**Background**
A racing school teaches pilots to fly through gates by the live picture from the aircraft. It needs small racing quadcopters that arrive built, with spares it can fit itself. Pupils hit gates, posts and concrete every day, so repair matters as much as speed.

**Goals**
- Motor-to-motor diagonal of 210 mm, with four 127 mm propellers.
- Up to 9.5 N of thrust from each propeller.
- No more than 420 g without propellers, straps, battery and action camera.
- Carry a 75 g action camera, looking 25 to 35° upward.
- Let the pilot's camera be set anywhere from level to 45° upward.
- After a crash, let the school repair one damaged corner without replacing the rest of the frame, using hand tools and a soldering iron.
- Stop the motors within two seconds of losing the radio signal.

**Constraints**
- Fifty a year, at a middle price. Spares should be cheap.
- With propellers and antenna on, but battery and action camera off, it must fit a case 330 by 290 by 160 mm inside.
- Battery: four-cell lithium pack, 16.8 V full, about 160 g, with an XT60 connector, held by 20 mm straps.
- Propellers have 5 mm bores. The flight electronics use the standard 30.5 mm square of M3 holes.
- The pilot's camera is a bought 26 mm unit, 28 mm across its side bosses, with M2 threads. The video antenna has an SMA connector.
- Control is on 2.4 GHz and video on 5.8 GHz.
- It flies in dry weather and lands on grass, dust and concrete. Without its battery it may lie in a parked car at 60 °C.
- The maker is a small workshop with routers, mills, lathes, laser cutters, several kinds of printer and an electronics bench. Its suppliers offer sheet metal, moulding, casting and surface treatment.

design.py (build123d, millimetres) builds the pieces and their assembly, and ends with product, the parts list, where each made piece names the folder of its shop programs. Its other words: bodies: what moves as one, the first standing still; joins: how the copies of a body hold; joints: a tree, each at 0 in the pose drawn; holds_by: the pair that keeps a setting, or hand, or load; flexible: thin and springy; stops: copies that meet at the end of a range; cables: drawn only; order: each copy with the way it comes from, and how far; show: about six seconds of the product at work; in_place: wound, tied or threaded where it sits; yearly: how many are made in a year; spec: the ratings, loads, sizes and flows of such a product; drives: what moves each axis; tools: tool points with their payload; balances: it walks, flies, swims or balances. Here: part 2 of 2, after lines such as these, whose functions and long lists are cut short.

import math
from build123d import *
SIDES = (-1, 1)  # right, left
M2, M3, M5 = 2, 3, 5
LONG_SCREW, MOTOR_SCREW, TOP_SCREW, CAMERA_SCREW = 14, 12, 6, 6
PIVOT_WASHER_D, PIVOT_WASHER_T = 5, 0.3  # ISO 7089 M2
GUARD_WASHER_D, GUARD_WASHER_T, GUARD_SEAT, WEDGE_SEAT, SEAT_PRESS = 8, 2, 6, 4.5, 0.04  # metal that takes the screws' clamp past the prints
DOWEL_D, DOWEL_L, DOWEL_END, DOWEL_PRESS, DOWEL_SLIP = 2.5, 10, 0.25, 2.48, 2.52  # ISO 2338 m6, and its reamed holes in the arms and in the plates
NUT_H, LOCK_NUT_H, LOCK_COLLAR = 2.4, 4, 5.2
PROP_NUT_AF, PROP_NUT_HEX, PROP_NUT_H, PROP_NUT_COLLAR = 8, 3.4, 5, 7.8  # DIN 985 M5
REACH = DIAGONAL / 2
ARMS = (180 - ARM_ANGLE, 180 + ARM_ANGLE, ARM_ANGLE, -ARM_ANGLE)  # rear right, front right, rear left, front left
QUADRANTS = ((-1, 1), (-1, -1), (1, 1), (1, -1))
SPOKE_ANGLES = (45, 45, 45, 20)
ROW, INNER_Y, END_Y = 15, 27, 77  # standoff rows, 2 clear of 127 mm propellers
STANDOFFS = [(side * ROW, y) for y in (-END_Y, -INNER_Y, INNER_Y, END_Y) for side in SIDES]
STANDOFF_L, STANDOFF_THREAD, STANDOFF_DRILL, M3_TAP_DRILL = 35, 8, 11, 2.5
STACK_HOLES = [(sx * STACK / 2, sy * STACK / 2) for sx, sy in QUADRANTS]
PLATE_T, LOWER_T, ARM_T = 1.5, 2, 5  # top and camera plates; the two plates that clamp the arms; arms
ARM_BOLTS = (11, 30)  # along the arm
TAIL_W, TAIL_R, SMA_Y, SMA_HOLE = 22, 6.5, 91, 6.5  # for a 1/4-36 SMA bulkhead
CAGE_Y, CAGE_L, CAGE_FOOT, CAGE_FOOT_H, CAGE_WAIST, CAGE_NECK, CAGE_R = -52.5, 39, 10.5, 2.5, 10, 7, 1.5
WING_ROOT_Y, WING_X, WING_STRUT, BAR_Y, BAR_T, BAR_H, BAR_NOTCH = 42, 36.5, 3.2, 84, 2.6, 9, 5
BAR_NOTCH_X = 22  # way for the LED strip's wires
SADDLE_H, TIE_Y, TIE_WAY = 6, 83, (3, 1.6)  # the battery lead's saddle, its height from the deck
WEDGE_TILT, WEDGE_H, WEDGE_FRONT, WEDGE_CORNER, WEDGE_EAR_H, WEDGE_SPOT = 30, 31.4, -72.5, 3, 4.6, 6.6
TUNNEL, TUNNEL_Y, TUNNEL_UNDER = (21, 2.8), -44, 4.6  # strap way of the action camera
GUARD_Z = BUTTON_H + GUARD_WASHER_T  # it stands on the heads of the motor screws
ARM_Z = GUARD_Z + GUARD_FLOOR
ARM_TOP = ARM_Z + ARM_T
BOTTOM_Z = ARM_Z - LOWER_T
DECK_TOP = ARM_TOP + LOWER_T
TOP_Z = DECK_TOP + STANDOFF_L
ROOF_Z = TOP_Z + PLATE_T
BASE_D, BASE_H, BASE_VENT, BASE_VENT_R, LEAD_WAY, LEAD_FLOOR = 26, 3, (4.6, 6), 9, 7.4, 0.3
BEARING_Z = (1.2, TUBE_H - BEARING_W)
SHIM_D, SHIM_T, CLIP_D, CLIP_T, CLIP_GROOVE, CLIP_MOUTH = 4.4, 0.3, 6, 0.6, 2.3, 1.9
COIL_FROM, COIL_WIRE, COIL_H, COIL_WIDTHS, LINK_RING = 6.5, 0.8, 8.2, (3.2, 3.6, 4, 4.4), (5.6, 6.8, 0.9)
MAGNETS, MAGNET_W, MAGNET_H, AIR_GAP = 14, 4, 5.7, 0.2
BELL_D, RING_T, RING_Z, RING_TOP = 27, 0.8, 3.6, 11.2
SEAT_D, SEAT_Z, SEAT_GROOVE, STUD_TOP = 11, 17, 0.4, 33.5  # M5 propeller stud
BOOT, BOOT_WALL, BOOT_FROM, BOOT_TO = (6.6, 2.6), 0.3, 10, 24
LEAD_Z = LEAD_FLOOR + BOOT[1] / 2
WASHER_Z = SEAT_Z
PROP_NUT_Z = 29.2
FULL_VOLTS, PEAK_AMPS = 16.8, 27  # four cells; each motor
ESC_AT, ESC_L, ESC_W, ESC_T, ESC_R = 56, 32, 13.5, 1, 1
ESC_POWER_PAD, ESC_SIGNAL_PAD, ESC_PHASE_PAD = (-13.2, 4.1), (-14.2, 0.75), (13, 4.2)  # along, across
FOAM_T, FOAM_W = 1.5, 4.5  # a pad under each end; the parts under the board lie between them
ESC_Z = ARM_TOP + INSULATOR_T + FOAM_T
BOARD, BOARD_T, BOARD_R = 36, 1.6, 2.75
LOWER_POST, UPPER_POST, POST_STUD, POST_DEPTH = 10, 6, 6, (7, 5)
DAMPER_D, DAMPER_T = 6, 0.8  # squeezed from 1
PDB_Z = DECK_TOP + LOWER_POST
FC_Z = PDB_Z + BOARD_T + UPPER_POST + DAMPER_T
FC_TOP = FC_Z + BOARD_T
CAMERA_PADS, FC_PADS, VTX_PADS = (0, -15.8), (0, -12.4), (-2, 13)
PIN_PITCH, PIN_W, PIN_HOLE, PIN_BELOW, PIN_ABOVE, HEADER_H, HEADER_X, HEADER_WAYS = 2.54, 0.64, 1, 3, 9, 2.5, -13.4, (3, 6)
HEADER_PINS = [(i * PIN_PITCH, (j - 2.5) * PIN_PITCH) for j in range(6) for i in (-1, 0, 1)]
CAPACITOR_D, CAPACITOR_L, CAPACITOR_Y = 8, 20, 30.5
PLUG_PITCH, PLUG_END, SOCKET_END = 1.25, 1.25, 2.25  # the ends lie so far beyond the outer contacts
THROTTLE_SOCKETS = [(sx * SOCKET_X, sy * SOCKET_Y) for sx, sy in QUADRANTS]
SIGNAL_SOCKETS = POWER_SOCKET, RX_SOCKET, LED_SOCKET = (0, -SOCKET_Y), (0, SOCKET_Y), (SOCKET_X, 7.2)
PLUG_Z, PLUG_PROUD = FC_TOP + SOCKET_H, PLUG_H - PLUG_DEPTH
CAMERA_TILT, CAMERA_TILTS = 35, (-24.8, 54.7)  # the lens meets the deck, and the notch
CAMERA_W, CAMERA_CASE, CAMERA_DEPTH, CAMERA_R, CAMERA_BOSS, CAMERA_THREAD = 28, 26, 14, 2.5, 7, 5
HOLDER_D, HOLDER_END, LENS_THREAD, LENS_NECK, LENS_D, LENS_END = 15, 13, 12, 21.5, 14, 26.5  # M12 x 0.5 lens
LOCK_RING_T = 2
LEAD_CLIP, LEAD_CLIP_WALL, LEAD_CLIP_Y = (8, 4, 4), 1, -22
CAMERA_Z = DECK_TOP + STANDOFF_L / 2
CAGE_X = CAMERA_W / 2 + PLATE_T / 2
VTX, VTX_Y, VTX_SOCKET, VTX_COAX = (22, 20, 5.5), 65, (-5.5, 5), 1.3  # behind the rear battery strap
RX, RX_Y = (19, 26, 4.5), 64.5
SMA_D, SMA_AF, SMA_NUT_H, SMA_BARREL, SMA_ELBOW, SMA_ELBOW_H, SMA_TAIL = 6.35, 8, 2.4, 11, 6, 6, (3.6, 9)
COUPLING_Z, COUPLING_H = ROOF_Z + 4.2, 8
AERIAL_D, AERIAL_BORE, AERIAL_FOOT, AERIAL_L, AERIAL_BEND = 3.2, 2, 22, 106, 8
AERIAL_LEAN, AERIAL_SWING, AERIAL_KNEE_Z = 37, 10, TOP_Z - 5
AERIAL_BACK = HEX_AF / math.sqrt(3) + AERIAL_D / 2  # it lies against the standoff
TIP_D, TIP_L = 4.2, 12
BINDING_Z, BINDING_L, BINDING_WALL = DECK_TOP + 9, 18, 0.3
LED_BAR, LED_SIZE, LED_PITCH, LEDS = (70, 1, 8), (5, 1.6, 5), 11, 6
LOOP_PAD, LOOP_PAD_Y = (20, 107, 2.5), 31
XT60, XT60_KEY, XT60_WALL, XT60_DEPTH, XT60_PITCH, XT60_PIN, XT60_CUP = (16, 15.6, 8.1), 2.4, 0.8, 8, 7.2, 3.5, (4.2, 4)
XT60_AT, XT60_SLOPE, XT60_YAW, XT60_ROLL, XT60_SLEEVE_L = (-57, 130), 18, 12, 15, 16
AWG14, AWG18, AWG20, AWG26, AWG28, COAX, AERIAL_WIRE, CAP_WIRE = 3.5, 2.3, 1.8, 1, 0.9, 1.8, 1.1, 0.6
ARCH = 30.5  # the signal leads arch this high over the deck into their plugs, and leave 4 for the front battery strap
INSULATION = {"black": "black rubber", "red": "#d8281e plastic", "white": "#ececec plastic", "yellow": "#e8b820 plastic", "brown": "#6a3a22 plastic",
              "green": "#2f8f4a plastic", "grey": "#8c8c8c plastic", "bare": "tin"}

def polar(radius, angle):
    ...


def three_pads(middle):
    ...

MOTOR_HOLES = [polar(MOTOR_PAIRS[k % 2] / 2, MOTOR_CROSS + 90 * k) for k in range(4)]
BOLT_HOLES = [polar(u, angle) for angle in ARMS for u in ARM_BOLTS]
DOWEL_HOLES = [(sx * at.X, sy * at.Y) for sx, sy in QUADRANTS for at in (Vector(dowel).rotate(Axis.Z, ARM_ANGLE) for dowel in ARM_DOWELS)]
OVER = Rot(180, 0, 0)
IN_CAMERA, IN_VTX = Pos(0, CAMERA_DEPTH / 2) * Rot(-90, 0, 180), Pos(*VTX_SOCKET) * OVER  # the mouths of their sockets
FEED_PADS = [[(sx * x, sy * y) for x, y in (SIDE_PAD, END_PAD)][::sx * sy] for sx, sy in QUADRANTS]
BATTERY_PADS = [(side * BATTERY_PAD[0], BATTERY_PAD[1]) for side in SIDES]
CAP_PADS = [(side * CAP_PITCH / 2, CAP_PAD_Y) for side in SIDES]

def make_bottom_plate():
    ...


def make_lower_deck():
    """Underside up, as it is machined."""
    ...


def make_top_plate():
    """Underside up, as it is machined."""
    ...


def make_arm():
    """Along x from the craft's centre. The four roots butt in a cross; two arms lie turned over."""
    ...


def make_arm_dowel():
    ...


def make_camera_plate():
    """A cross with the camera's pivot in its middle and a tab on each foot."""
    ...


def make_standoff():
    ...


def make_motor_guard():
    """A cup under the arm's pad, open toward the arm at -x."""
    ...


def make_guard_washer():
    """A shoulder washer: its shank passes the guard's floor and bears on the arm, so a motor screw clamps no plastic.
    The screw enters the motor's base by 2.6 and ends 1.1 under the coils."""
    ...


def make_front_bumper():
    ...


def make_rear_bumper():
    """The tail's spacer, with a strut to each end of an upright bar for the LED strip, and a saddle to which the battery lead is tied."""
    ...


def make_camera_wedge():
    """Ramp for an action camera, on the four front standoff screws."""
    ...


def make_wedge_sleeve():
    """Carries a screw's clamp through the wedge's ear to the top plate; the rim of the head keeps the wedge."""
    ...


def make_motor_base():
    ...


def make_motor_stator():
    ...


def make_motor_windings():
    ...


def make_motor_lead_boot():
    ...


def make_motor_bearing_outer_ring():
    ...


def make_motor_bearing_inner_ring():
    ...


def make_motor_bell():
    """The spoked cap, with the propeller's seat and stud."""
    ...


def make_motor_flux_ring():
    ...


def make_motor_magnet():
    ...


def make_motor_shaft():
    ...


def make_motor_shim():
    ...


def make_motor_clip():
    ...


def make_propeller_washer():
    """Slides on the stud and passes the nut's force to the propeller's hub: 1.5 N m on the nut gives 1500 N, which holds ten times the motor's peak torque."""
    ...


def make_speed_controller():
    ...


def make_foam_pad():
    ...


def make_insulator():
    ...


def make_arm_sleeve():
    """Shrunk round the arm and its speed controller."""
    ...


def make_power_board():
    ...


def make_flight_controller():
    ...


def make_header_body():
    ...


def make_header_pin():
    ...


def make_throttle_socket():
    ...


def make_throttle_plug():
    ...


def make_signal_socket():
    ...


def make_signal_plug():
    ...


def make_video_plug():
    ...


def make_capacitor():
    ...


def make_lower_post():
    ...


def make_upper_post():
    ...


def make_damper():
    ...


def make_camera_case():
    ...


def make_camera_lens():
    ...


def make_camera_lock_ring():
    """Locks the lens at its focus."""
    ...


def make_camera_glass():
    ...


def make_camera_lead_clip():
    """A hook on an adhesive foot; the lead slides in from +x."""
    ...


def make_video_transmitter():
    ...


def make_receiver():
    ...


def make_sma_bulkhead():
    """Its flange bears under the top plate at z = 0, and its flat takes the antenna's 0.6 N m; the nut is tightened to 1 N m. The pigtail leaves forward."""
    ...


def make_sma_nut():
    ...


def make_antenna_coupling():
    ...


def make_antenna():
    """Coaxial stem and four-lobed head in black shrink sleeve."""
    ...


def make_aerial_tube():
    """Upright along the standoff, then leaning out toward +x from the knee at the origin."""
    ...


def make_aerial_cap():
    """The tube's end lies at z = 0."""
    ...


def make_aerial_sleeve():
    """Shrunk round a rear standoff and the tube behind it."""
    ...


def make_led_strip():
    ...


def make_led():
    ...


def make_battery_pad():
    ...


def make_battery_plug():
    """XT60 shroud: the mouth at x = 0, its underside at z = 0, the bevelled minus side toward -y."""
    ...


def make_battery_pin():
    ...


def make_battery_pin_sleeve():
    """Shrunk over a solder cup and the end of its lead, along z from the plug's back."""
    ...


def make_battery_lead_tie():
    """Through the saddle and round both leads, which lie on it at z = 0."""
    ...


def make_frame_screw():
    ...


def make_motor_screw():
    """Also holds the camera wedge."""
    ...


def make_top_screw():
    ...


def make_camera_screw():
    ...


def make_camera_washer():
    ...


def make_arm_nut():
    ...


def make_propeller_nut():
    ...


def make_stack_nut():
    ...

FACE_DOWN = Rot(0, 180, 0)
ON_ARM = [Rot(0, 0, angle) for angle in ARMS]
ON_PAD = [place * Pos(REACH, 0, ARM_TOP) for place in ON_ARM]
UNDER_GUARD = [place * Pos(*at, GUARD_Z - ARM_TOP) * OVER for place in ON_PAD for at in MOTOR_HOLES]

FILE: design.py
ON_ROTOR = [Pos(*polar(REACH, angle), ARM_TOP) * Rot(0, 0, rest) for angle, rest in zip(ARMS, SPOKE_ANGLES)]
ON_STACK = [Pos(*hole) * place for hole, place in zip(STACK_HOLES, ON_ARM)]
ON_CAMERA = Pos(0, CAGE_Y, CAMERA_Z) * Rot(-CAMERA_TILT, 0, 0)
ON_PIVOT = [ON_CAMERA * Pos(side * (CAMERA_W / 2 + PLATE_T), 0, 0) * Rot(0, side * 90, 0) for side in SIDES]
ON_VTX = Pos(0, VTX_Y, TOP_Z - VTX[2])
ON_VIDEO = [ON_CAMERA * IN_CAMERA, ON_VTX * IN_VTX]
ON_AERIAL = [Pos(side * ROW, END_Y + AERIAL_BACK, AERIAL_KNEE_Z) * Rot(0, 0, 90 - side * (90 + AERIAL_SWING)) for side in SIDES]
ON_TIP = [place * Rot(0, AERIAL_LEAN, 0) * Pos(0, 0, AERIAL_L) for place in ON_AERIAL]
ON_LED = Pos(0, BAR_Y + BAR_T, ARM_Z + BAR_H / 2)
ON_XT60 = Pos(*XT60_AT) * Rot(0, 0, XT60_YAW) * Rot(0, -XT60_SLOPE, 0) * Pos(0, XT60[1] / 2) * Rot(-XT60_ROLL, 0, 0) * Pos(0, -XT60[1] / 2)
ON_PIN = [ON_XT60 * Pos(0, -side * XT60_PITCH / 2, XT60[2] / 2) for side in SIDES]  # plus, minus

if __name__ == "__main__":
    arm, standoff, guard, cage = make_arm(), make_standoff(), make_motor_guard(), make_camera_plate()
    frame_screw, motor_screw, top_screw, camera_screw = make_frame_screw(), make_motor_screw(), make_top_screw(), make_camera_screw()
    arm_nut, prop_nut, stack_nut, washer, camera_washer = make_arm_nut(), make_propeller_nut(), make_stack_nut(), make_propeller_washer(), make_camera_washer()
    base, stator, windings, boot = make_motor_base(), make_motor_stator(), make_motor_windings(), make_motor_lead_boot()
    outer_ring, inner_ring, shaft, shim, clip = make_motor_bearing_outer_ring(), make_motor_bearing_inner_ring(), make_motor_shaft(), make_motor_shim(), make_motor_clip()
    bell, flux_ring, magnet = make_motor_bell(), make_motor_flux_ring(), make_motor_magnet()
    esc, foam, arm_sleeve = make_speed_controller(), make_foam_pad(), make_arm_sleeve()
    lower_post, upper_post, damper = make_lower_post(), make_upper_post(), make_damper()
    header_pin, socket, plug = make_header_pin(), make_signal_socket(), make_signal_plug()
    throttle_socket, throttle_plug, video_plug = make_throttle_socket(), make_throttle_plug(), make_video_plug()
    tube, tube_cap, tube_sleeve, led, battery_pin = make_aerial_tube(), make_aerial_cap(), make_aerial_sleeve(), make_led(), make_battery_pin()
    guard_washer, wedge_sleeve, dowel, insulator, pin_sleeve = make_guard_washer(), make_wedge_sleeve(), make_arm_dowel(), make_insulator(), make_battery_pin_sleeve()
    assembly = Compound(children=[
        Pos(0, 0, BOTTOM_Z) * make_bottom_plate(),  # Bottom plate-1
        Pos(0, 0, DECK_TOP) * FACE_DOWN * make_lower_deck(),  # Lower deck-1
        Pos(0, 0, ROOF_Z) * FACE_DOWN * make_top_plate(),  # Top plate-1
        *[place * Pos(0, 0, ARM_Z + ARM_T / 2) * Rot(90 - 90 * sx * sy, 0, 0) * arm for place, (sx, sy) in zip(ON_ARM, QUADRANTS)],  # Arm
        *[Pos(*at, DECK_TOP - DOWEL_L) * dowel for at in DOWEL_HOLES],  # Arm dowel
        *[Pos(side * CAGE_X, CAGE_Y, CAMERA_Z) * Plane.YZ.location * cage for side in SIDES],  # Camera plate
        *[Pos(*at, DECK_TOP) * Rot(0, 0, 90) * standoff for at in STANDOFFS],  # Standoff
        Pos(0, 0, ARM_Z) * make_front_bumper(),  # Front bumper-1
        Pos(0, 0, ARM_Z) * make_rear_bumper(),  # Rear bumper-1
        Pos(0, 0, ROOF_Z) * make_camera_wedge(),  # Camera wedge-1
        *[Pos(*at, ROOF_Z) * wedge_sleeve for at in STANDOFFS[:4]],  # Wedge sleeve
        *[place * Pos(REACH, 0, GUARD_Z) * guard for place in ON_ARM],  # Motor guard
        *[Pos(*at, BOTTOM_Z) * OVER * frame_screw for at in BOLT_HOLES + STANDOFFS + STACK_HOLES],  # Frame screw
        *[Pos(*at, ROOF_Z) * top_screw for at in STANDOFFS[4:]],  # Top screw
        *[place * Pos(u, 0, DECK_TOP) * arm_nut for place in ON_ARM for u in ARM_BOLTS],  # Arm nut
        *[place * guard_washer for place in UNDER_GUARD],  # Guard washer
        *[place * Pos(0, 0, GUARD_WASHER_T) * motor_screw for place in UNDER_GUARD],  # Motor screw
        *[Pos(*at, ROOF_Z + WEDGE_EAR_H) * motor_screw for at in STANDOFFS[:4]],  # Motor screw
        *[place * base for place in ON_PAD],  # Motor base
        *[place * stator for place in ON_PAD],  # Motor stator
        *[place * windings for place in ON_PAD],  # Motor windings
        *[place * boot for place in ON_PAD],  # Motor lead boot
        *[place * Pos(0, 0, z) * outer_ring for place in ON_PAD for z in BEARING_Z],  # Motor bearing outer ring
        *[place * Pos(0, 0, z) * inner_ring for place in ON_ROTOR for z in BEARING_Z],  # Motor bearing inner ring
        *[place * bell for place in ON_ROTOR],  # Motor bell
        *[place * Pos(0, 0, RING_Z) * flux_ring for place in ON_ROTOR],  # Motor flux ring
        *[place * Rot(0, 0, k * 360 / MAGNETS) * magnet for place in ON_ROTOR for k in range(MAGNETS)],  # Motor magnet
        *[place * shaft for place in ON_ROTOR],  # Motor shaft
        *[place * Pos(0, 0, BEARING_Z[0] - SHIM_T) * shim for place in ON_ROTOR],  # Motor shim
        *[place * Pos(0, 0, BEARING_Z[0] - SHIM_T - CLIP_T) * clip for place in ON_ROTOR],  # Motor clip
        *[place * Pos(0, 0, WASHER_Z) * washer for place in ON_ROTOR],  # Propeller washer
        *[place * Pos(0, 0, PROP_NUT_Z) * prop_nut for place in ON_ROTOR],  # Propeller nut
        *[place * Pos(ESC_AT, 0, ARM_TOP) * insulator for place in ON_ARM],  # Insulator
        *[place * Pos(ESC_AT + end * (ESC_L - FOAM_W) / 2, 0, ESC_Z - FOAM_T) * foam for place in ON_ARM for end in SIDES],  # Foam pad
        *[place * Pos(ESC_AT, 0, ESC_Z) * esc for place in ON_ARM],  # Speed controller
        *[place * Pos(ESC_AT, 0, ARM_Z) * arm_sleeve for place in ON_ARM],  # Arm sleeve
        *[place * Pos(0, 0, DECK_TOP) * lower_post for place in ON_STACK],  # Lower post
        Pos(0, 0, PDB_Z) * make_power_board(),  # Power board-1
        *[place * Pos(0, 0, PDB_Z + BOARD_T) * upper_post for place in ON_STACK],  # Upper post
        *[place * Pos(0, 0, FC_Z - DAMPER_T) * damper for place in ON_STACK],  # Damper
        Pos(0, 0, FC_Z) * make_flight_controller(),  # Flight controller-1
        *[place * Pos(0, 0, FC_TOP) * stack_nut for place in ON_STACK],  # Stack nut
        Pos(HEADER_X, 0, FC_TOP) * make_header_body(),  # Header body-1
        *[Pos(HEADER_X + x, y, FC_TOP) * header_pin for x, y in HEADER_PINS],  # Header pin
        *[Pos(*at, PLUG_Z) * throttle_socket for at in THROTTLE_SOCKETS],  # Throttle socket
        *[Pos(*at, PLUG_Z) * throttle_plug for at in THROTTLE_SOCKETS],  # Throttle plug
        *[Pos(*at, PLUG_Z) * socket for at in SIGNAL_SOCKETS],  # Signal socket
        *[Pos(*at, PLUG_Z) * plug for at in SIGNAL_SOCKETS],  # Signal plug
        *[place * video_plug for place in ON_VIDEO],  # Video plug
        Pos(0, CAPACITOR_Y, DECK_TOP + CAPACITOR_D / 2) * Rot(-90, 0, 0) * make_capacitor(),  # Capacitor-1
        ON_CAMERA * make_camera_case(),  # Camera case-1
        ON_CAMERA * make_camera_lens(),  # Camera lens-1
        ON_CAMERA * make_camera_glass(),  # Camera glass-1
        ON_CAMERA * Plane.XZ.offset(HOLDER_END).location * make_camera_lock_ring(),  # Camera lock ring-1
        *[place * camera_washer for place in ON_PIVOT],  # Camera washer
        *[place * Pos(0, 0, PIVOT_WASHER_T) * camera_screw for place in ON_PIVOT],  # Camera screw
        Pos(0, LEAD_CLIP_Y, DECK_TOP) * make_camera_lead_clip(),  # Camera lead clip-1
        ON_VTX * make_video_transmitter(),  # Video transmitter-1
        Pos(0, SMA_Y, TOP_Z) * make_sma_bulkhead(),  # SMA bulkhead-1
        Pos(0, SMA_Y, ROOF_Z) * make_sma_nut(),  # SMA nut-1
        Pos(0, SMA_Y, COUPLING_Z) * make_antenna_coupling(),  # Antenna coupling-1
        Pos(0, SMA_Y, COUPLING_Z) * make_antenna(),  # Antenna-1
        Pos(0, RX_Y, DECK_TOP) * make_receiver(),  # Receiver-1
        *[place * tube for place in ON_AERIAL],  # Aerial tube
        *[place * tube_cap for place in ON_TIP],  # Aerial cap
        *[Pos(side * ROW, END_Y, BINDING_Z) * tube_sleeve for side in SIDES],  # Aerial sleeve
        ON_LED * make_led_strip(),  # LED strip-1
        *[ON_LED * Pos((k - (LEDS - 1) / 2) * LED_PITCH, LED_BAR[1], 0) * led for k in range(LEDS)],  # LED
        Pos(0, LOOP_PAD_Y, ROOF_Z) * make_battery_pad(),  # Battery pad-1
        ON_XT60 * make_battery_plug(),  # Battery plug-1
        *[place * battery_pin for place in ON_PIN],  # Battery pin
        *[place * Pos(XT60[0], 0, 0) * Rot(0, 90, 0) * pin_sleeve for place in ON_PIN],  # Battery pin sleeve
        Pos(0, TIE_Y, DECK_TOP + SADDLE_H) * make_battery_lead_tie(),  # Battery lead tie-1
    ])


# ---------------------------------------------------------------- product

def copies(piece, count, first=1):
    return [f"{piece}-{k}" for k in range(first, first + count)]


def spot(place, x=0, y=0, z=0):
    return tuple((place * Pos(x, y, z)).position)


def thread(male, d, pitch, start, end):
    return {"male": male, "d": d, "pitch": pitch, "from": list(start), "to": list(end)}


def upright_thread(male, d, pitch, z0, z1):
    return thread(male, d, pitch, (0, 0, z0), (0, 0, z1))


def wire(d, colour, corners, widest=60, loop=()):
    """A wire on straight runs between its corners, each bent as gently as the runs allow; loop: where it comes from on a moving body."""
    points = [Vector(corner) for corner in corners]
    runs = [b - a for a, b in zip(points, points[1:])]
    turns = [0, *(math.tan(math.radians(a.get_angle(b)) / 2) for a, b in zip(runs, runs[1:])), 0]
    room = [0.95 * run.length / max(a + b, 1e-6) for run, a, b in zip(runs, turns, turns[1:])]
    through = [*loop, ["frame", points[0], runs[0]]]
    for k in range(1, len(runs)):
        if turns[k] < 0.01:
            through.append(["frame", points[k], runs[k]])
            continue
        radius, into, out = min(room[k - 1], room[k], widest), runs[k - 1].normalized(), runs[k].normalized()
        crest = [["frame", points[k] + (out - into).normalized() * radius * (math.hypot(1, turns[k]) - 1), into + out]] if turns[k] > 0.5 else []
        through += [["frame", points[k] - into * radius * turns[k], into], *crest, ["frame", points[k] + out * radius * turns[k], out]]
    through.append(["frame", points[-1], runs[-1]])
    return {"d": d, "finish": INSULATION[colour], "through": [[body, list(at), list(way.normalized())] for body, at, way in through]}


def over_deck(x, y, height):
    return x, y, DECK_TOP + height


def arm_wires(k):
    """Three phases out to the motor, plus and minus in to the power board, signal and ground up to the flight controller."""
    place, (sx, sy), top = ON_ARM[k], QUADRANTS[k], ESC_Z + ESC_T
    wires = []
    for n in (-1, 0, 1):
        low, high = ARM_TOP + LEAD_Z, top + AWG20 / 2
        wires.append(wire(AWG20, "black", [spot(place, REACH - LINK_RING[1] - 1.5 * COIL_WIRE, n * AWG20, low), spot(place, REACH - BOOT_TO - 1, n * AWG20, low),
                                           spot(place, ESC_AT + ESC_L / 2 + 2, n * ESC_PHASE_PAD[1], high), spot(place, ESC_AT + ESC_PHASE_PAD[0], n * ESC_PHASE_PAD[1], high)]))
    for side, colour, pad in zip(SIDES, ("red", "black"), FEED_PADS[k]):
        z, across = top + AWG18 / 2, side * ESC_POWER_PAD[1]
        round_post = [spot(place, 35, across, z), spot(place, 25.5, side * 6.9, z)] if side == sx * sy else []
        wires.append(wire(AWG18, colour, [spot(place, ESC_AT + ESC_POWER_PAD[0], across, z), *round_post, (*pad, z), (*pad, PDB_Z + BOARD_T)]))
    for side, colour in zip(SIDES, ("black", "white")):
        z, across, (x, y) = top + AWG26 / 2, side * ESC_SIGNAL_PAD[1], THROTTLE_SOCKETS[k]
        way, over = x + side * PLUG_PITCH / 2, AWG26 if sy > 0 and side != sx else 0
        rise = [(21, 13.5, 19), (18.5, 11, ARCH)] if sy > 0 else [(15.5, -21.2, 18), (12, -21.2, ARCH)]
        wires.append(wire(AWG26, colour, [spot(place, ESC_AT + ESC_SIGNAL_PAD[0], across, z), spot(place, 35.8, across, z), spot(place, *over_deck(30.5, across, 8.5)),
                                          *(over_deck(sx * u + side * 0.5, v + side * sx * 0.5, w) for u, v, w in rise), over_deck(way, y, ARCH + over), (way, y, PLUG_Z + PLUG_PROUD)]))
    return wires


def three_wires(colours, way):
    """A flat lead of ground, supply and signal; way gives a wire's corners from its number, -1, 0 or 1, and its distance from the middle one."""
    return [wire(AWG28, colour, way(n, n * PLUG_PITCH)) for n, colour in zip((-1, 0, 1), colours)]


def body_wires():
    plug_top, pdb_top, rx_z, sma_z = PLUG_Z + PLUG_PROUD, PDB_Z + BOARD_T, DECK_TOP + RX[2] / 2, TOP_Z - SMA_NUT_H - SMA_ELBOW_H / 2
    rx_front, rx_back, vtx_back, coax_z = RX_Y - RX[1] / 2, RX_Y + RX[1] / 2, VTX_Y + VTX[1] / 2, TOP_Z - VTX[2] + VTX_COAX
    wires = []
    for side, colour, pad, cap_pad, pin, aerial, tip in zip(SIDES, ("red", "black"), BATTERY_PADS, CAP_PADS, ON_PIN, ON_AERIAL, ON_TIP):
        on_saddle = [over_deck(side * AWG14 / 2, TIE_Y + y, SADDLE_H + AWG14 / 2) for y in (-8, -3, 3, 9)]
        wires.append(wire(AWG14, colour, [(*pad, PDB_Z), over_deck(*pad, 25), over_deck(side * 3.6, 56, 17), *on_saddle, (2, 140 - side * 4, 14 - side * 6),
                                          spot(pin, XT60[0] + XT60_SLEEVE_L + 6), spot(pin, XT60[0] + XT60_SLEEVE_L), spot(pin, XT60[0] + XT60_CUP[1])]))
        cap_z = DECK_TOP + CAPACITOR_D / 2
        wires.append(wire(CAP_WIRE, "bare", [(cap_pad[0], CAPACITOR_Y, cap_z), (*cap_pad, cap_z), (*cap_pad, pdb_top)]))
        wires.append(wire(AERIAL_WIRE, "grey", [(side * 6.5, rx_back, rx_z), (side * 6.5, END_Y + AERIAL_BACK + 0.5, rx_z), spot(aerial, z=rx_z - AERIAL_KNEE_Z),
                                                spot(aerial), spot(tip, z=-TIP_L)], widest=AERIAL_BEND))
    wires += three_wires(("black", "red", "yellow"), lambda n, x: [
        (*three_pads(FC_PADS)[n + 1], PDB_Z), over_deck(*three_pads(FC_PADS)[n + 1], 15.5), over_deck(x, -22.5, 15.5), over_deck(x, -22.5, ARCH),
        over_deck(x, POWER_SOCKET[1], ARCH), (x, POWER_SOCKET[1], plug_top)])
    clip_z = DECK_TOP + LEAD_CLIP[2] - LEAD_CLIP_WALL - AWG28 / 2
    for n, colour, pad in zip((-1, 0, 1), ("black", "red", "yellow"), three_pads(CAMERA_PADS)):
        x = n * PLUG_PITCH
        wires.append(wire(AWG28, colour, [(x - 4, -31.5, CAMERA_Z), (x - 4, -27.5, CAMERA_Z), (x, -27.5, clip_z), (*pad, clip_z), (*pad, pdb_top)], widest=3.2,
                          loop=[["camera", spot(ON_CAMERA, x, CAMERA_DEPTH / 2 + PLUG_PROUD), Vector(0, *polar(1, -CAMERA_TILT))]]))
    wires += three_wires(("brown", "red", "yellow"), lambda n, x: [
        spot(ON_VIDEO[1], x, z=PLUG_PROUD), spot(ON_VIDEO[1], x, z=PLUG_PROUD + 5 - n), over_deck(x - 10, 42, 5 + n), over_deck(x - 6, 24, 3),
        over_deck(*three_pads(VTX_PADS)[n + 1], 3), (*three_pads(VTX_PADS)[n + 1], pdb_top)])
    wires += three_wires(("black", "red", "white"), lambda n, x: [
        over_deck(x, rx_front + 2, RX[2]), over_deck(x, rx_front + 2, 10), over_deck(x, 24, ARCH), over_deck(x, RX_SOCKET[1], ARCH), (x, RX_SOCKET[1], plug_top)])
    wires += three_wires(("black", "red", "green"), lambda n, x: [
        over_deck(x + BAR_NOTCH_X, BAR_Y + BAR_T, 1), over_deck(x + BAR_NOTCH_X, 70, 1), over_deck(x + 12, 48, 4), over_deck(x + 9.3, 40, 10), over_deck(x + 9.3, 25, ARCH + 2),
        over_deck(x + LED_SOCKET[0], LED_SOCKET[1], ARCH + 2), (x + LED_SOCKET[0], LED_SOCKET[1], plug_top)])
    wires.append(wire(COAX, "brown", [(0, vtx_back, coax_z), (0, vtx_back + 2, coax_z), (0, SMA_Y - SMA_TAIL[1] - 2, sma_z), (0, SMA_Y - SMA_TAIL[1], sma_z)]))
    return wires


def fixed_parts(n):
    return [f"Motor base-{n}", f"Motor stator-{n}", f"Motor windings-{n}", f"Motor lead boot-{n}", *copies("Motor bearing outer ring", 2, 2 * n - 1)]


def turning_parts(n):
    return [f"Motor bell-{n}", f"Motor flux ring-{n}", f"Motor shaft-{n}", f"Motor shim-{n}", f"Motor clip-{n}",
            *copies("Motor bearing inner ring", 2, 2 * n - 1), *copies("Motor magnet", MAGNETS, MAGNETS * (n - 1) + 1)]


def put(names, way=(0, 0, 1), travel=45):
    return {"put": [names] if isinstance(names, str) else names, "from": list(way), "travel": travel}


def arm_steps(n):
    """An arm is built whole before it goes into the frame: upside down on its motor, which lies in a nest, and then right way up."""
    (sx, sy), angle = QUADRANTS[n - 1], ARMS[n - 1]
    return [
        put(fixed_parts(n) + turning_parts(n)),
        put(f"Arm-{n}", BELOW, 20),
        {"group": f"guard {n}", "steps": [put(f"Motor guard-{n}"), put(copies("Guard washer", 4, 4 * n - 3), BELOW, 20)]},
        put(f"@guard {n}", BELOW, 30),
        put(copies("Motor screw", 4, 4 * n - 3), BELOW, 20),
        put(f"Insulator-{n}"),
        put(copies("Foam pad", 2, 2 * n - 1)),
        put(f"Speed controller-{n}"),
        # The seven wires are soldered to the bare board; then the sleeve comes over them from the root, and is shrunk
        put(f"Arm sleeve-{n}", (*polar(-1, angle), 0), 80),
        put(copies("Arm dowel", 2, 2 * n - 1), (0, 0, sx * sy), 20),
    ]


def bolt_steps():
    """Each frame screw is driven from below into its nut, standoff or post, which is held above, before the next one is taken."""
    mates = [*copies("Arm nut", len(BOLT_HOLES)), *copies("Standoff", len(STANDOFFS)), *copies("Lower post", len(STACK_HOLES))]
    return [step for k, mate in enumerate(mates, 1) for step in (put(f"Frame screw-{k}", BELOW, 20), put(mate))]


def made(folder, material, finish, **more):
    return {"folder": folder, "material": material, "finish": finish, **more}


def bought(name, material, finish, grams, *threads):
    return {"bought": name, "material": material, "finish": finish, "grams": grams, **({"threads": list(threads)} if threads else {})}


ROTORS = ("rear right", "front right", "rear left", "front left")
SPIN = (-1, 1, 1, -1)  # seen from above: diagonal motors turn the same way
FOUR = (1, 2, 3, 4)
BELOW = (0, 0, -1)
LAMINATE = "phenolic laminate"
CARBON, PURPLE = "#1b1d1f plastic", "#b5239e plastic"
MOTOR = "brushless outrunner motor 2205, 2300 KV, M5 propeller stud, 16.8 V 27 A"
CAMERA = "FPV camera 26 x 26, 600 TVL, M12 lens, 12 V 0.8 W"
CAMERA_PARTS = ["Camera case-1", "Camera lens-1", "Camera lock ring-1", "Camera glass-1"]
SOCKET_PARTS = [*copies("Throttle socket", len(THROTTLE_SOCKETS)), *copies("Signal socket", len(SIGNAL_SOCKETS))]
ANTENNA = "5.8 GHz four-lobe video antenna, SMA plug"
HEADER = "pin header 3x6, 2.54 mm pitch, straight"
STRIP = "LED strip, six WS2812B, 5 V 1.5 W, self-adhesive"
BATTERY_PLUG = "XT60 battery plug, male, 60 A, 120 A for seconds"
CONNECTOR = "PA6 with tinned contacts", "#d8d2c0 plastic"
SMA_PITCH = 25.4 / 36
THRUST = 9.5  # N, each motor with a 127 mm propeller

product = {
    "name": "ZMR 210 FPV racing quadcopter",
    "yearly": 50,
    "pieces": {
        "Bottom plate": made("bottom_plate", LAMINATE, CARBON),
        "Lower deck": made("lower_deck", LAMINATE, CARBON),
        "Top plate": made("top_plate", LAMINATE, CARBON),
        "Arm": made("arm", LAMINATE, CARBON),
        "Camera plate": made("camera_plate", LAMINATE, CARBON),
        "Standoff": made("standoff", "aluminium 6061-T6", "black anodised",
                         threads=[upright_thread(False, M3, 0.5, 0, STANDOFF_THREAD), upright_thread(False, M3, 0.5, STANDOFF_L, STANDOFF_L - STANDOFF_THREAD)]),
        "Propeller washer": made("propeller_washer", "aluminium 6061-T6", "black anodised"),
        "Guard washer": made("guard_washer", "aluminium 6061-T6", "aluminium"),
        "Wedge sleeve": made("wedge_sleeve", "aluminium 6061-T6", "aluminium"),
        "Front bumper": made("front_bumper", "PETG", PURPLE),
        "Rear bumper": made("rear_bumper", "PETG", PURPLE),
        "Camera wedge": made("camera_wedge", "PETG", PURPLE),
        "Motor guard": made("motor_guard", "PETG", PURPLE),
        "Foam pad": made("foam_pad", "foam", "dark grey foam"),  # double-sided foam tape
        "Insulator": made("insulator", "rubber EPDM", "black rubber"),  # self-adhesive sheet
        "Speed controller": made("speed_controller", "FR4", "black plastic"),
        "Power board": made("power_board", "FR4", "black plastic"),
        "Flight controller": made("flight_controller", "FR4", "black plastic"),
        "Frame screw": {"bought": f"ISO7380 M3x{LONG_SCREW}", "finish": "blackened steel"},
        "Top screw": {"bought": f"ISO7380 M3x{TOP_SCREW}", "finish": "blackened steel"},
        "Motor screw": {"bought": f"ISO7380 M3x{MOTOR_SCREW}", "finish": "blackened steel"},
        "Camera screw": bought(f"socket cap screw M2 x {CAMERA_SCREW} with a nylon thread lock patch", "steel", "blackened steel", 0.25, upright_thread(True, M2, 0.4, 0, -CAMERA_SCREW)),
        "Camera washer": {"bought": "ISO7089 M2", "finish": "blackened steel"},
        "Arm dowel": {"bought": f"ISO2338 {DOWEL_D}x{DOWEL_L}", "finish": "steel"},
        "Arm nut": {"bought": "ISO10511 M3", "finish": "blackened steel"},
        "Propeller nut": bought("nylon-insert lock nut M5, DIN 985", "steel", "blackened steel", 1.2, upright_thread(False, M5, 0.8, 0, PROP_NUT_H)),
        "Motor base": bought(MOTOR, "aluminium 7075", "black anodised", 3.6, *(thread(False, M3, 0.5, (*at, 0), (*at, BASE_H)) for at in MOTOR_HOLES)),
        "Motor stator": bought(MOTOR, "silicon steel", "grey steel", 6.4),
        "Motor windings": bought(MOTOR, "copper", "copper", 5.2),
        "Motor lead boot": bought(MOTOR, "polyolefin", "black rubber", 0.1),
        "Motor bearing outer ring": bought(MOTOR, "bearing steel", "steel", 0.6),
        "Motor bearing inner ring": bought(MOTOR, "bearing steel", "steel", 0.2),
        "Motor bell": bought(MOTOR, "aluminium 7075", "black anodised", 3.2, upright_thread(True, M5, 0.8, SEAT_Z, STUD_TOP)),
        "Motor flux ring": bought(MOTOR, "mild steel", "blackened steel", 3.9),
        "Motor magnet": bought(MOTOR, "neodymium", "nickel", 0.26),
        "Motor shaft": bought(MOTOR, "hardened steel", "steel", 1.1),
        "Motor shim": bought(MOTOR, "brass", "brass", 0.02),
        "Motor clip": bought(MOTOR, "spring steel", "blackened steel", 0.1),
        "Arm sleeve": bought("clear heat-shrink sleeve 20, 37 long", "polyolefin", "clear", 0.7),
        "Lower post": bought("nylon male-female hexagon standoff M3 x 10 + 6", "PA6", "black plastic", 0.3,
                             upright_thread(False, M3, 0.5, 0, POST_DEPTH[0]), upright_thread(True, M3, 0.5, LOWER_POST, LOWER_POST + POST_STUD)),
        "Upper post": bought("nylon male-female hexagon standoff M3 x 6 + 6", "PA6", "black plastic", 0.2,
                             upright_thread(False, M3, 0.5, 0, POST_DEPTH[1]), upright_thread(True, M3, 0.5, UPPER_POST, UPPER_POST + POST_STUD)),
        "Damper": bought("silicone damping washer 3 x 6 x 1", "silicone", "black rubber", 0.02),
        "Stack nut": bought("nylon hexagon nut M3, DIN 934", "PA6", "black plastic", 0.06, upright_thread(False, M3, 0.5, 0, NUT_H)),
        "Header body": bought(HEADER, "PBT", "black plastic", 0.4),
        "Header pin": bought(HEADER, "brass", "gold", 0.04),
        "Throttle socket": bought("JST GH socket BM02B-GHS-TBT, 2 ways, 1 A", *CONNECTOR, 0.1),
        "Throttle plug": bought("JST GH plug GHR-02V-S, 2 ways, 1 A", *CONNECTOR, 0.06),
        "Signal socket": bought("JST GH socket BM03B-GHS-TBT, 3 ways, 1 A", *CONNECTOR, 0.13),
        "Signal plug": bought("JST GH plug GHR-03V-S, 3 ways, 1 A", *CONNECTOR, 0.08),
        "Video plug": bought("JST GH plug GHR-05V-S, 5 ways, 1 A", *CONNECTOR, 0.12),
        "Capacitor": bought("electrolytic capacitor 470 uF 25 V, low ESR, 8 x 20", "aluminium", "black plastic", 1.6),
        "Camera case": bought(CAMERA, "ABS", "black plastic", 8, thread(False, LENS_THREAD, 0.5, (0, -HOLDER_END, 0), (0, -CAMERA_DEPTH / 4, 0)),
                              *(thread(False, M2, 0.4, (side * CAMERA_W / 2, 0, 0), (side * (CAMERA_W / 2 - CAMERA_THREAD), 0, 0)) for side in SIDES)),
        "Camera lens": bought(CAMERA, "aluminium", "#59626c paint", 3.8, thread(True, LENS_THREAD, 0.5, (0, -CAMERA_DEPTH / 2, 0), (0, -LENS_NECK, 0))),
        "Camera lock ring": bought(CAMERA, "ABS", "black plastic", 0.1, upright_thread(False, LENS_THREAD, 0.5, 0, LOCK_RING_T)),
        "Camera lead clip": bought("self-adhesive cable clip 8 x 4, for flat leads", "PA6", "black plastic", 0.1),
        "Camera glass": bought(CAMERA, "glass", "#20222c plastic", 0.2),
        "Video transmitter": bought("5.8 GHz video transmitter 200 mW, 12 V 2.4 W, sleeved, self-adhesive", "FR4", "#b9bcb8 plastic", 7),
        "SMA bulkhead": bought("SMA bulkhead jack, right angle, 1/4-36", "brass", "gold", 3.5, upright_thread(True, SMA_D, SMA_PITCH, 0, SMA_BARREL)),
        "SMA nut": bought("SMA panel nut 1/4-36", "brass", "gold", 0.5, upright_thread(False, SMA_D, SMA_PITCH, 0, SMA_NUT_H)),
        "Antenna coupling": bought(ANTENNA, "brass", "nickel", 2.3, upright_thread(False, SMA_D, SMA_PITCH, 0, TOP_Z + SMA_BARREL - COUPLING_Z)),
        "Antenna": bought(ANTENNA, "polyolefin over copper", "#202428 plastic", 9),
        "Receiver": bought("2.4 GHz serial receiver, two aerials, 5 V 0.5 W, sleeved, self-adhesive", "FR4", "#b9bcb8 plastic", 4),
        "Aerial tube": bought("aerial tube 3.2 x 2, 128 long", "PA6", "#e0301e plastic", 0.7),
        "Aerial cap": bought("aerial tube cap 3.2", "PVC", "black rubber", 0.1),
        "Aerial sleeve": bought("black heat-shrink sleeve 10, 18 long", "polyolefin", "black rubber", 0.2),
        "LED strip": bought(STRIP, "FR4", "black plastic", 1.2),
        "LED": bought(STRIP, "PPA", "white plastic", 0.1),
        "Battery pad": bought("self-adhesive loop tape 20 wide, 107 long", "fabric", "#24282a felt", 1.5),
        "Battery plug": bought(BATTERY_PLUG, "PA6", "#f0b81e plastic", 1.6),
        "Battery pin": bought(BATTERY_PLUG, "brass", "gold", 1),
        "Battery pin sleeve": bought("black heat-shrink sleeve 6, 16 long", "polyolefin", "black rubber", 0.1),
        "Battery lead tie": {**bought("cable tie 2.5 x 100, nylon, 80 N", "pa66", "black plastic", 0.3), "flexible": True},
    },

    "bodies": {
        "frame": ["Lower deck-1"],
        **{f"{name} rotor": [*turning_parts(n), f"Propeller washer-{n}", f"Propeller nut-{n}"] for n, name in zip(FOUR, ROTORS)},
        "camera": [*CAMERA_PARTS, "Video plug-1", *copies("Camera washer", 2), *copies("Camera screw", 2)],
    },
    "joins": [
        # Adhesive backing; hot glue under the capacitor
        *([f"Insulator-{n}", f"Arm-{n}", "glue"] for n in FOUR),
        *([pad, f"{piece}-{n}", "glue"] for n in FOUR for pad in copies("Foam pad", 2, 2 * n - 1) for piece in ("Insulator", "Speed controller")),
        *([name, "Lower deck-1", "glue"] for name in ("Capacitor-1", "Receiver-1", "Camera lead clip-1")),
        ["Video transmitter-1", "Top plate-1", "glue"], ["Battery pad-1", "Top plate-1", "glue"], ["LED strip-1", "Rear bumper-1", "glue"],
        # Pressed in on the bench
        *([dowel, f"Arm-{n}", "press"] for n in FOUR for dowel in copies("Arm dowel", 2, 2 * n - 1)),
        *([washer, f"Motor guard-{n}", "press"] for n in FOUR for washer in copies("Guard washer", 4, 4 * n - 3)),
        *([sleeve, "Camera wedge-1", "press"] for sleeve in copies("Wedge sleeve", 4)),
        ["Battery lead tie-1", "Rear bumper-1", "tie"],
        # The sleeves are shrunk on with hot air and grip by friction
        *([f"Arm sleeve-{n}", f"Arm-{n}", "press"] for n in FOUR),
        *([f"Aerial sleeve-{n}", f"Standoff-{n + 6}", "press"] for n in (1, 2)),
        *([f"Battery pin sleeve-{n}", f"Battery pin-{n}", "press"] for n in (1, 2)),
        *([f"Aerial tube-{n}", f"Aerial sleeve-{n}", "glue"] for n in (1, 2)),
        *([f"Aerial cap-{n}", f"Aerial tube-{n}", "press"] for n in (1, 2)),
        # Each plug latches in its socket
        *([f"Throttle plug-{n}", f"Throttle socket-{n}", "snap"] for n in FOUR),
        *([f"Signal plug-{n}", f"Signal socket-{n}", "snap"] for n in (1, 2, 3)),
        ["Video plug-1", "Camera case-1", "snap"], ["Video plug-2", "Video transmitter-1", "snap"],
        *([name, "Flight controller-1", "solder"] for name in [*copies("Header pin", len(HEADER_PINS)), *SOCKET_PARTS]),
        # As sold
        *([name, "Header body-1", "press"] for name in copies("Header pin", len(HEADER_PINS))),
        *([name, "LED strip-1", "solder"] for name in copies("LED", LEDS)),
        ["Camera glass-1", "Camera lens-1", "glue"],
    ],
    "joints": [
        *({"name": name, "type": "hinge", "on": "frame", "moves": f"{name} rotor", "at": list(spot(place)), "axis": [0, 0, 1]} for name, place in zip(ROTORS, ON_PAD)),
        {"name": "camera tilt", "type": "hinge", "on": "frame", "moves": "camera", "at": list(spot(ON_CAMERA)), "axis": [-1, 0, 0],
         "range": [tilt - CAMERA_TILT for tilt in CAMERA_TILTS], "holds_by": ["Camera case-1", "Camera plate-1"]},
    ],
    "stops": [{"joint": "camera tilt", "at": CAMERA_TILTS[0] - CAMERA_TILT, "between": ["Camera lens-1", "Lower deck-1"]},
              {"joint": "camera tilt", "at": CAMERA_TILTS[1] - CAMERA_TILT, "between": ["Camera lens-1", "Top plate-1"]}],
    # 2300 rpm a volt is 4.15 mN m an ampere: 15 A steady, 27 A for seconds; 27,000 rpm under load.
    "drives": [{"joint": name, "by": [f"Motor stator-{n}", f"Motor bell-{n}"], "rated": 0.06, "peak": 0.11, "speed": 27000 * 6} for n, name in zip(FOUR, ROTORS)],
    "tools": [{"on": "Camera wedge-1", "at": [0, TUNNEL_Y, ROOF_Z + WEDGE_H], "payload_kg": 0.075}],
    "balances": True,
    # Battery rail: four-cell pack on the XT60 plug, 16.8 V, 60 A steady and 108 A for seconds; 14 AWG, tied to the rear bumper, to the power board and its 470 uF capacitor.
    #   Each motor: its own speed controller, 27 A peak, fed by 18 AWG; three 20 AWG phases; signal and ground, 26 AWG, from flight controller J1 to J4.
    #   The controller's six N-channel switches hang on a gate driver with a 10 V rail and 0.2 us of dead time, so each leg switches both ways and brakes the rotor.
    #   Rotor position comes from the idle phase: there are no encoders or brakes. The controller cuts out on stall and throttles back when hot.
    # 5 V rail: step-down converter on the power board, 2 A; three-wire lead, with the battery sense, to flight controller J5.
    #   Receiver: J6, 0.1 A. LED strip: J7, 0.3 A. Buzzer: on the flight controller, 0.15 A. J5 to J7 all run ground, 5 V, signal.
    #   Processor, gyro and accelerometer: on the flight controller's 3.3 V regulator, fed through one diode from this rail and one from USB, which so reaches nothing else.
    #   USB socket: a TVS array right behind it clamps both data lines and the bus supply.
    # 12 V rail: linear regulator on the power board, 0.5 A; camera 0.07 A and video transmitter 0.2 A, each plugged to a three-wire lead with the video line.
    # Like all racers it has no fuse or main switch. The receiver's one-wire port also sends the pack's voltage to the pilot's radio, and the 100 dB buzzer sounds when it is low.
    # The header's spare outputs stay bare; under the top plate they take sockets 8.5 high, with the wires led off sideways.
    # Stop: the radio's arming switch or a second's loss of signal stops the motors; pulling the XT60 plug cuts all power.
    "cables": [*(lead for k in range(4) for lead in arm_wires(k)), *body_wires()],
    "order": [
        put("Bottom plate-1"),
        *(step for n in FOUR for step in ({"group": f"arm {n}", "steps": arm_steps(n)}, put(f"@arm {n}"))),
        put("Lower deck-1"),
        put("Front bumper-1", (0, -1, 0), 70),
        put("Rear bumper-1", (0, 1, 0), 70),
        *bolt_steps(),
        put(["Capacitor-1", "Camera lead clip-1"]),
        # It comes with the leads for the flight controller, camera and transmitter; feeds, capacitor and battery lead are soldered from above while it lies open
        put("Power board-1"),
        put(["Battery plug-1", *copies("Battery pin", 2)]),
        put(copies("Battery pin sleeve", 2), Vector(spot(ON_XT60, 1)) - Vector(spot(ON_XT60)), 20),
        put(copies("Upper post", 4)),
        put(copies("Damper", 4)),
        {"group": "controller", "steps": [put("Flight controller-1"), put(["Header body-1", *copies("Header pin", len(HEADER_PINS))]), put(SOCKET_PARTS)]},
        put("@controller"),
        put(copies("Stack nut", 4)),
        put("Receiver-1"),
        put(["LED strip-1", *copies("LED", LEDS)], (0, 1, 0), 20),
        {"put": ["Battery lead tie-1"], "in_place": "tied"},
        put([*copies("Throttle plug", len(THROTTLE_SOCKETS)), *copies("Signal plug", len(SIGNAL_SOCKETS))]),
        put(copies("Aerial sleeve", 2)),
        put(copies("Aerial tube", 2)),
        *(put(f"Aerial cap-{n}", Vector(spot(tip, z=1)) - Vector(spot(tip)), 20) for n, tip in zip((1, 2), ON_TIP)),
        {"group": "cage", "steps": [put(CAMERA_PARTS),
                                    *(put(f"{piece}-{n}", (side, 0, 0), 20) for piece in ("Camera plate", "Camera washer", "Camera screw") for n, side in zip((1, 2), SIDES))]},
        put("@cage"),
        put("Video plug-1", (0, *polar(1, -CAMERA_TILT)), 6),
        {"group": "roof", "steps": [put("Top plate-1"), put(["Video transmitter-1", "SMA bulkhead-1"], BELOW, 20), put("SMA nut-1"), put("Battery pad-1")]},
        put("@roof", travel=90),
        put("Video plug-2", BELOW, 6),
        {"group": "wedge", "steps": [put("Camera wedge-1"), put(copies("Wedge sleeve", 4), BELOW, 20)]},
        put("@wedge"),
        put(copies("Top screw", 4)),
        put(copies("Motor screw", 4, 17)),
        put(["Antenna coupling-1", "Antenna-1"]),
        put(copies("Propeller washer", 4)),
        put(copies("Propeller nut", 4)),
    ],
    "show": [
        {"move": {"camera tilt": -CAMERA_TILT - 10}, "seconds": 1},
        {"move": {"camera tilt": 0}, "seconds": 1},
        {"move": {name: 360 * way for name, way in zip(ROTORS, SPIN)}, "seconds": 1.5},
        {"move": {name: 2160 * way for name, way in zip(ROTORS, SPIN)}, "seconds": 3, "steady": True},
    ],
    "spec": {
        "grams": 392,
        "volts": FULL_VOLTS,
        "mates": [["Flight controller-1", "holes 30.5"], ["Motor bell-1", "M5"]],
        "loads": [{"on": f"Motor base-{n}", "newtons": THRUST, "way": [0, 0, 1]} for n in FOUR],
    },
}
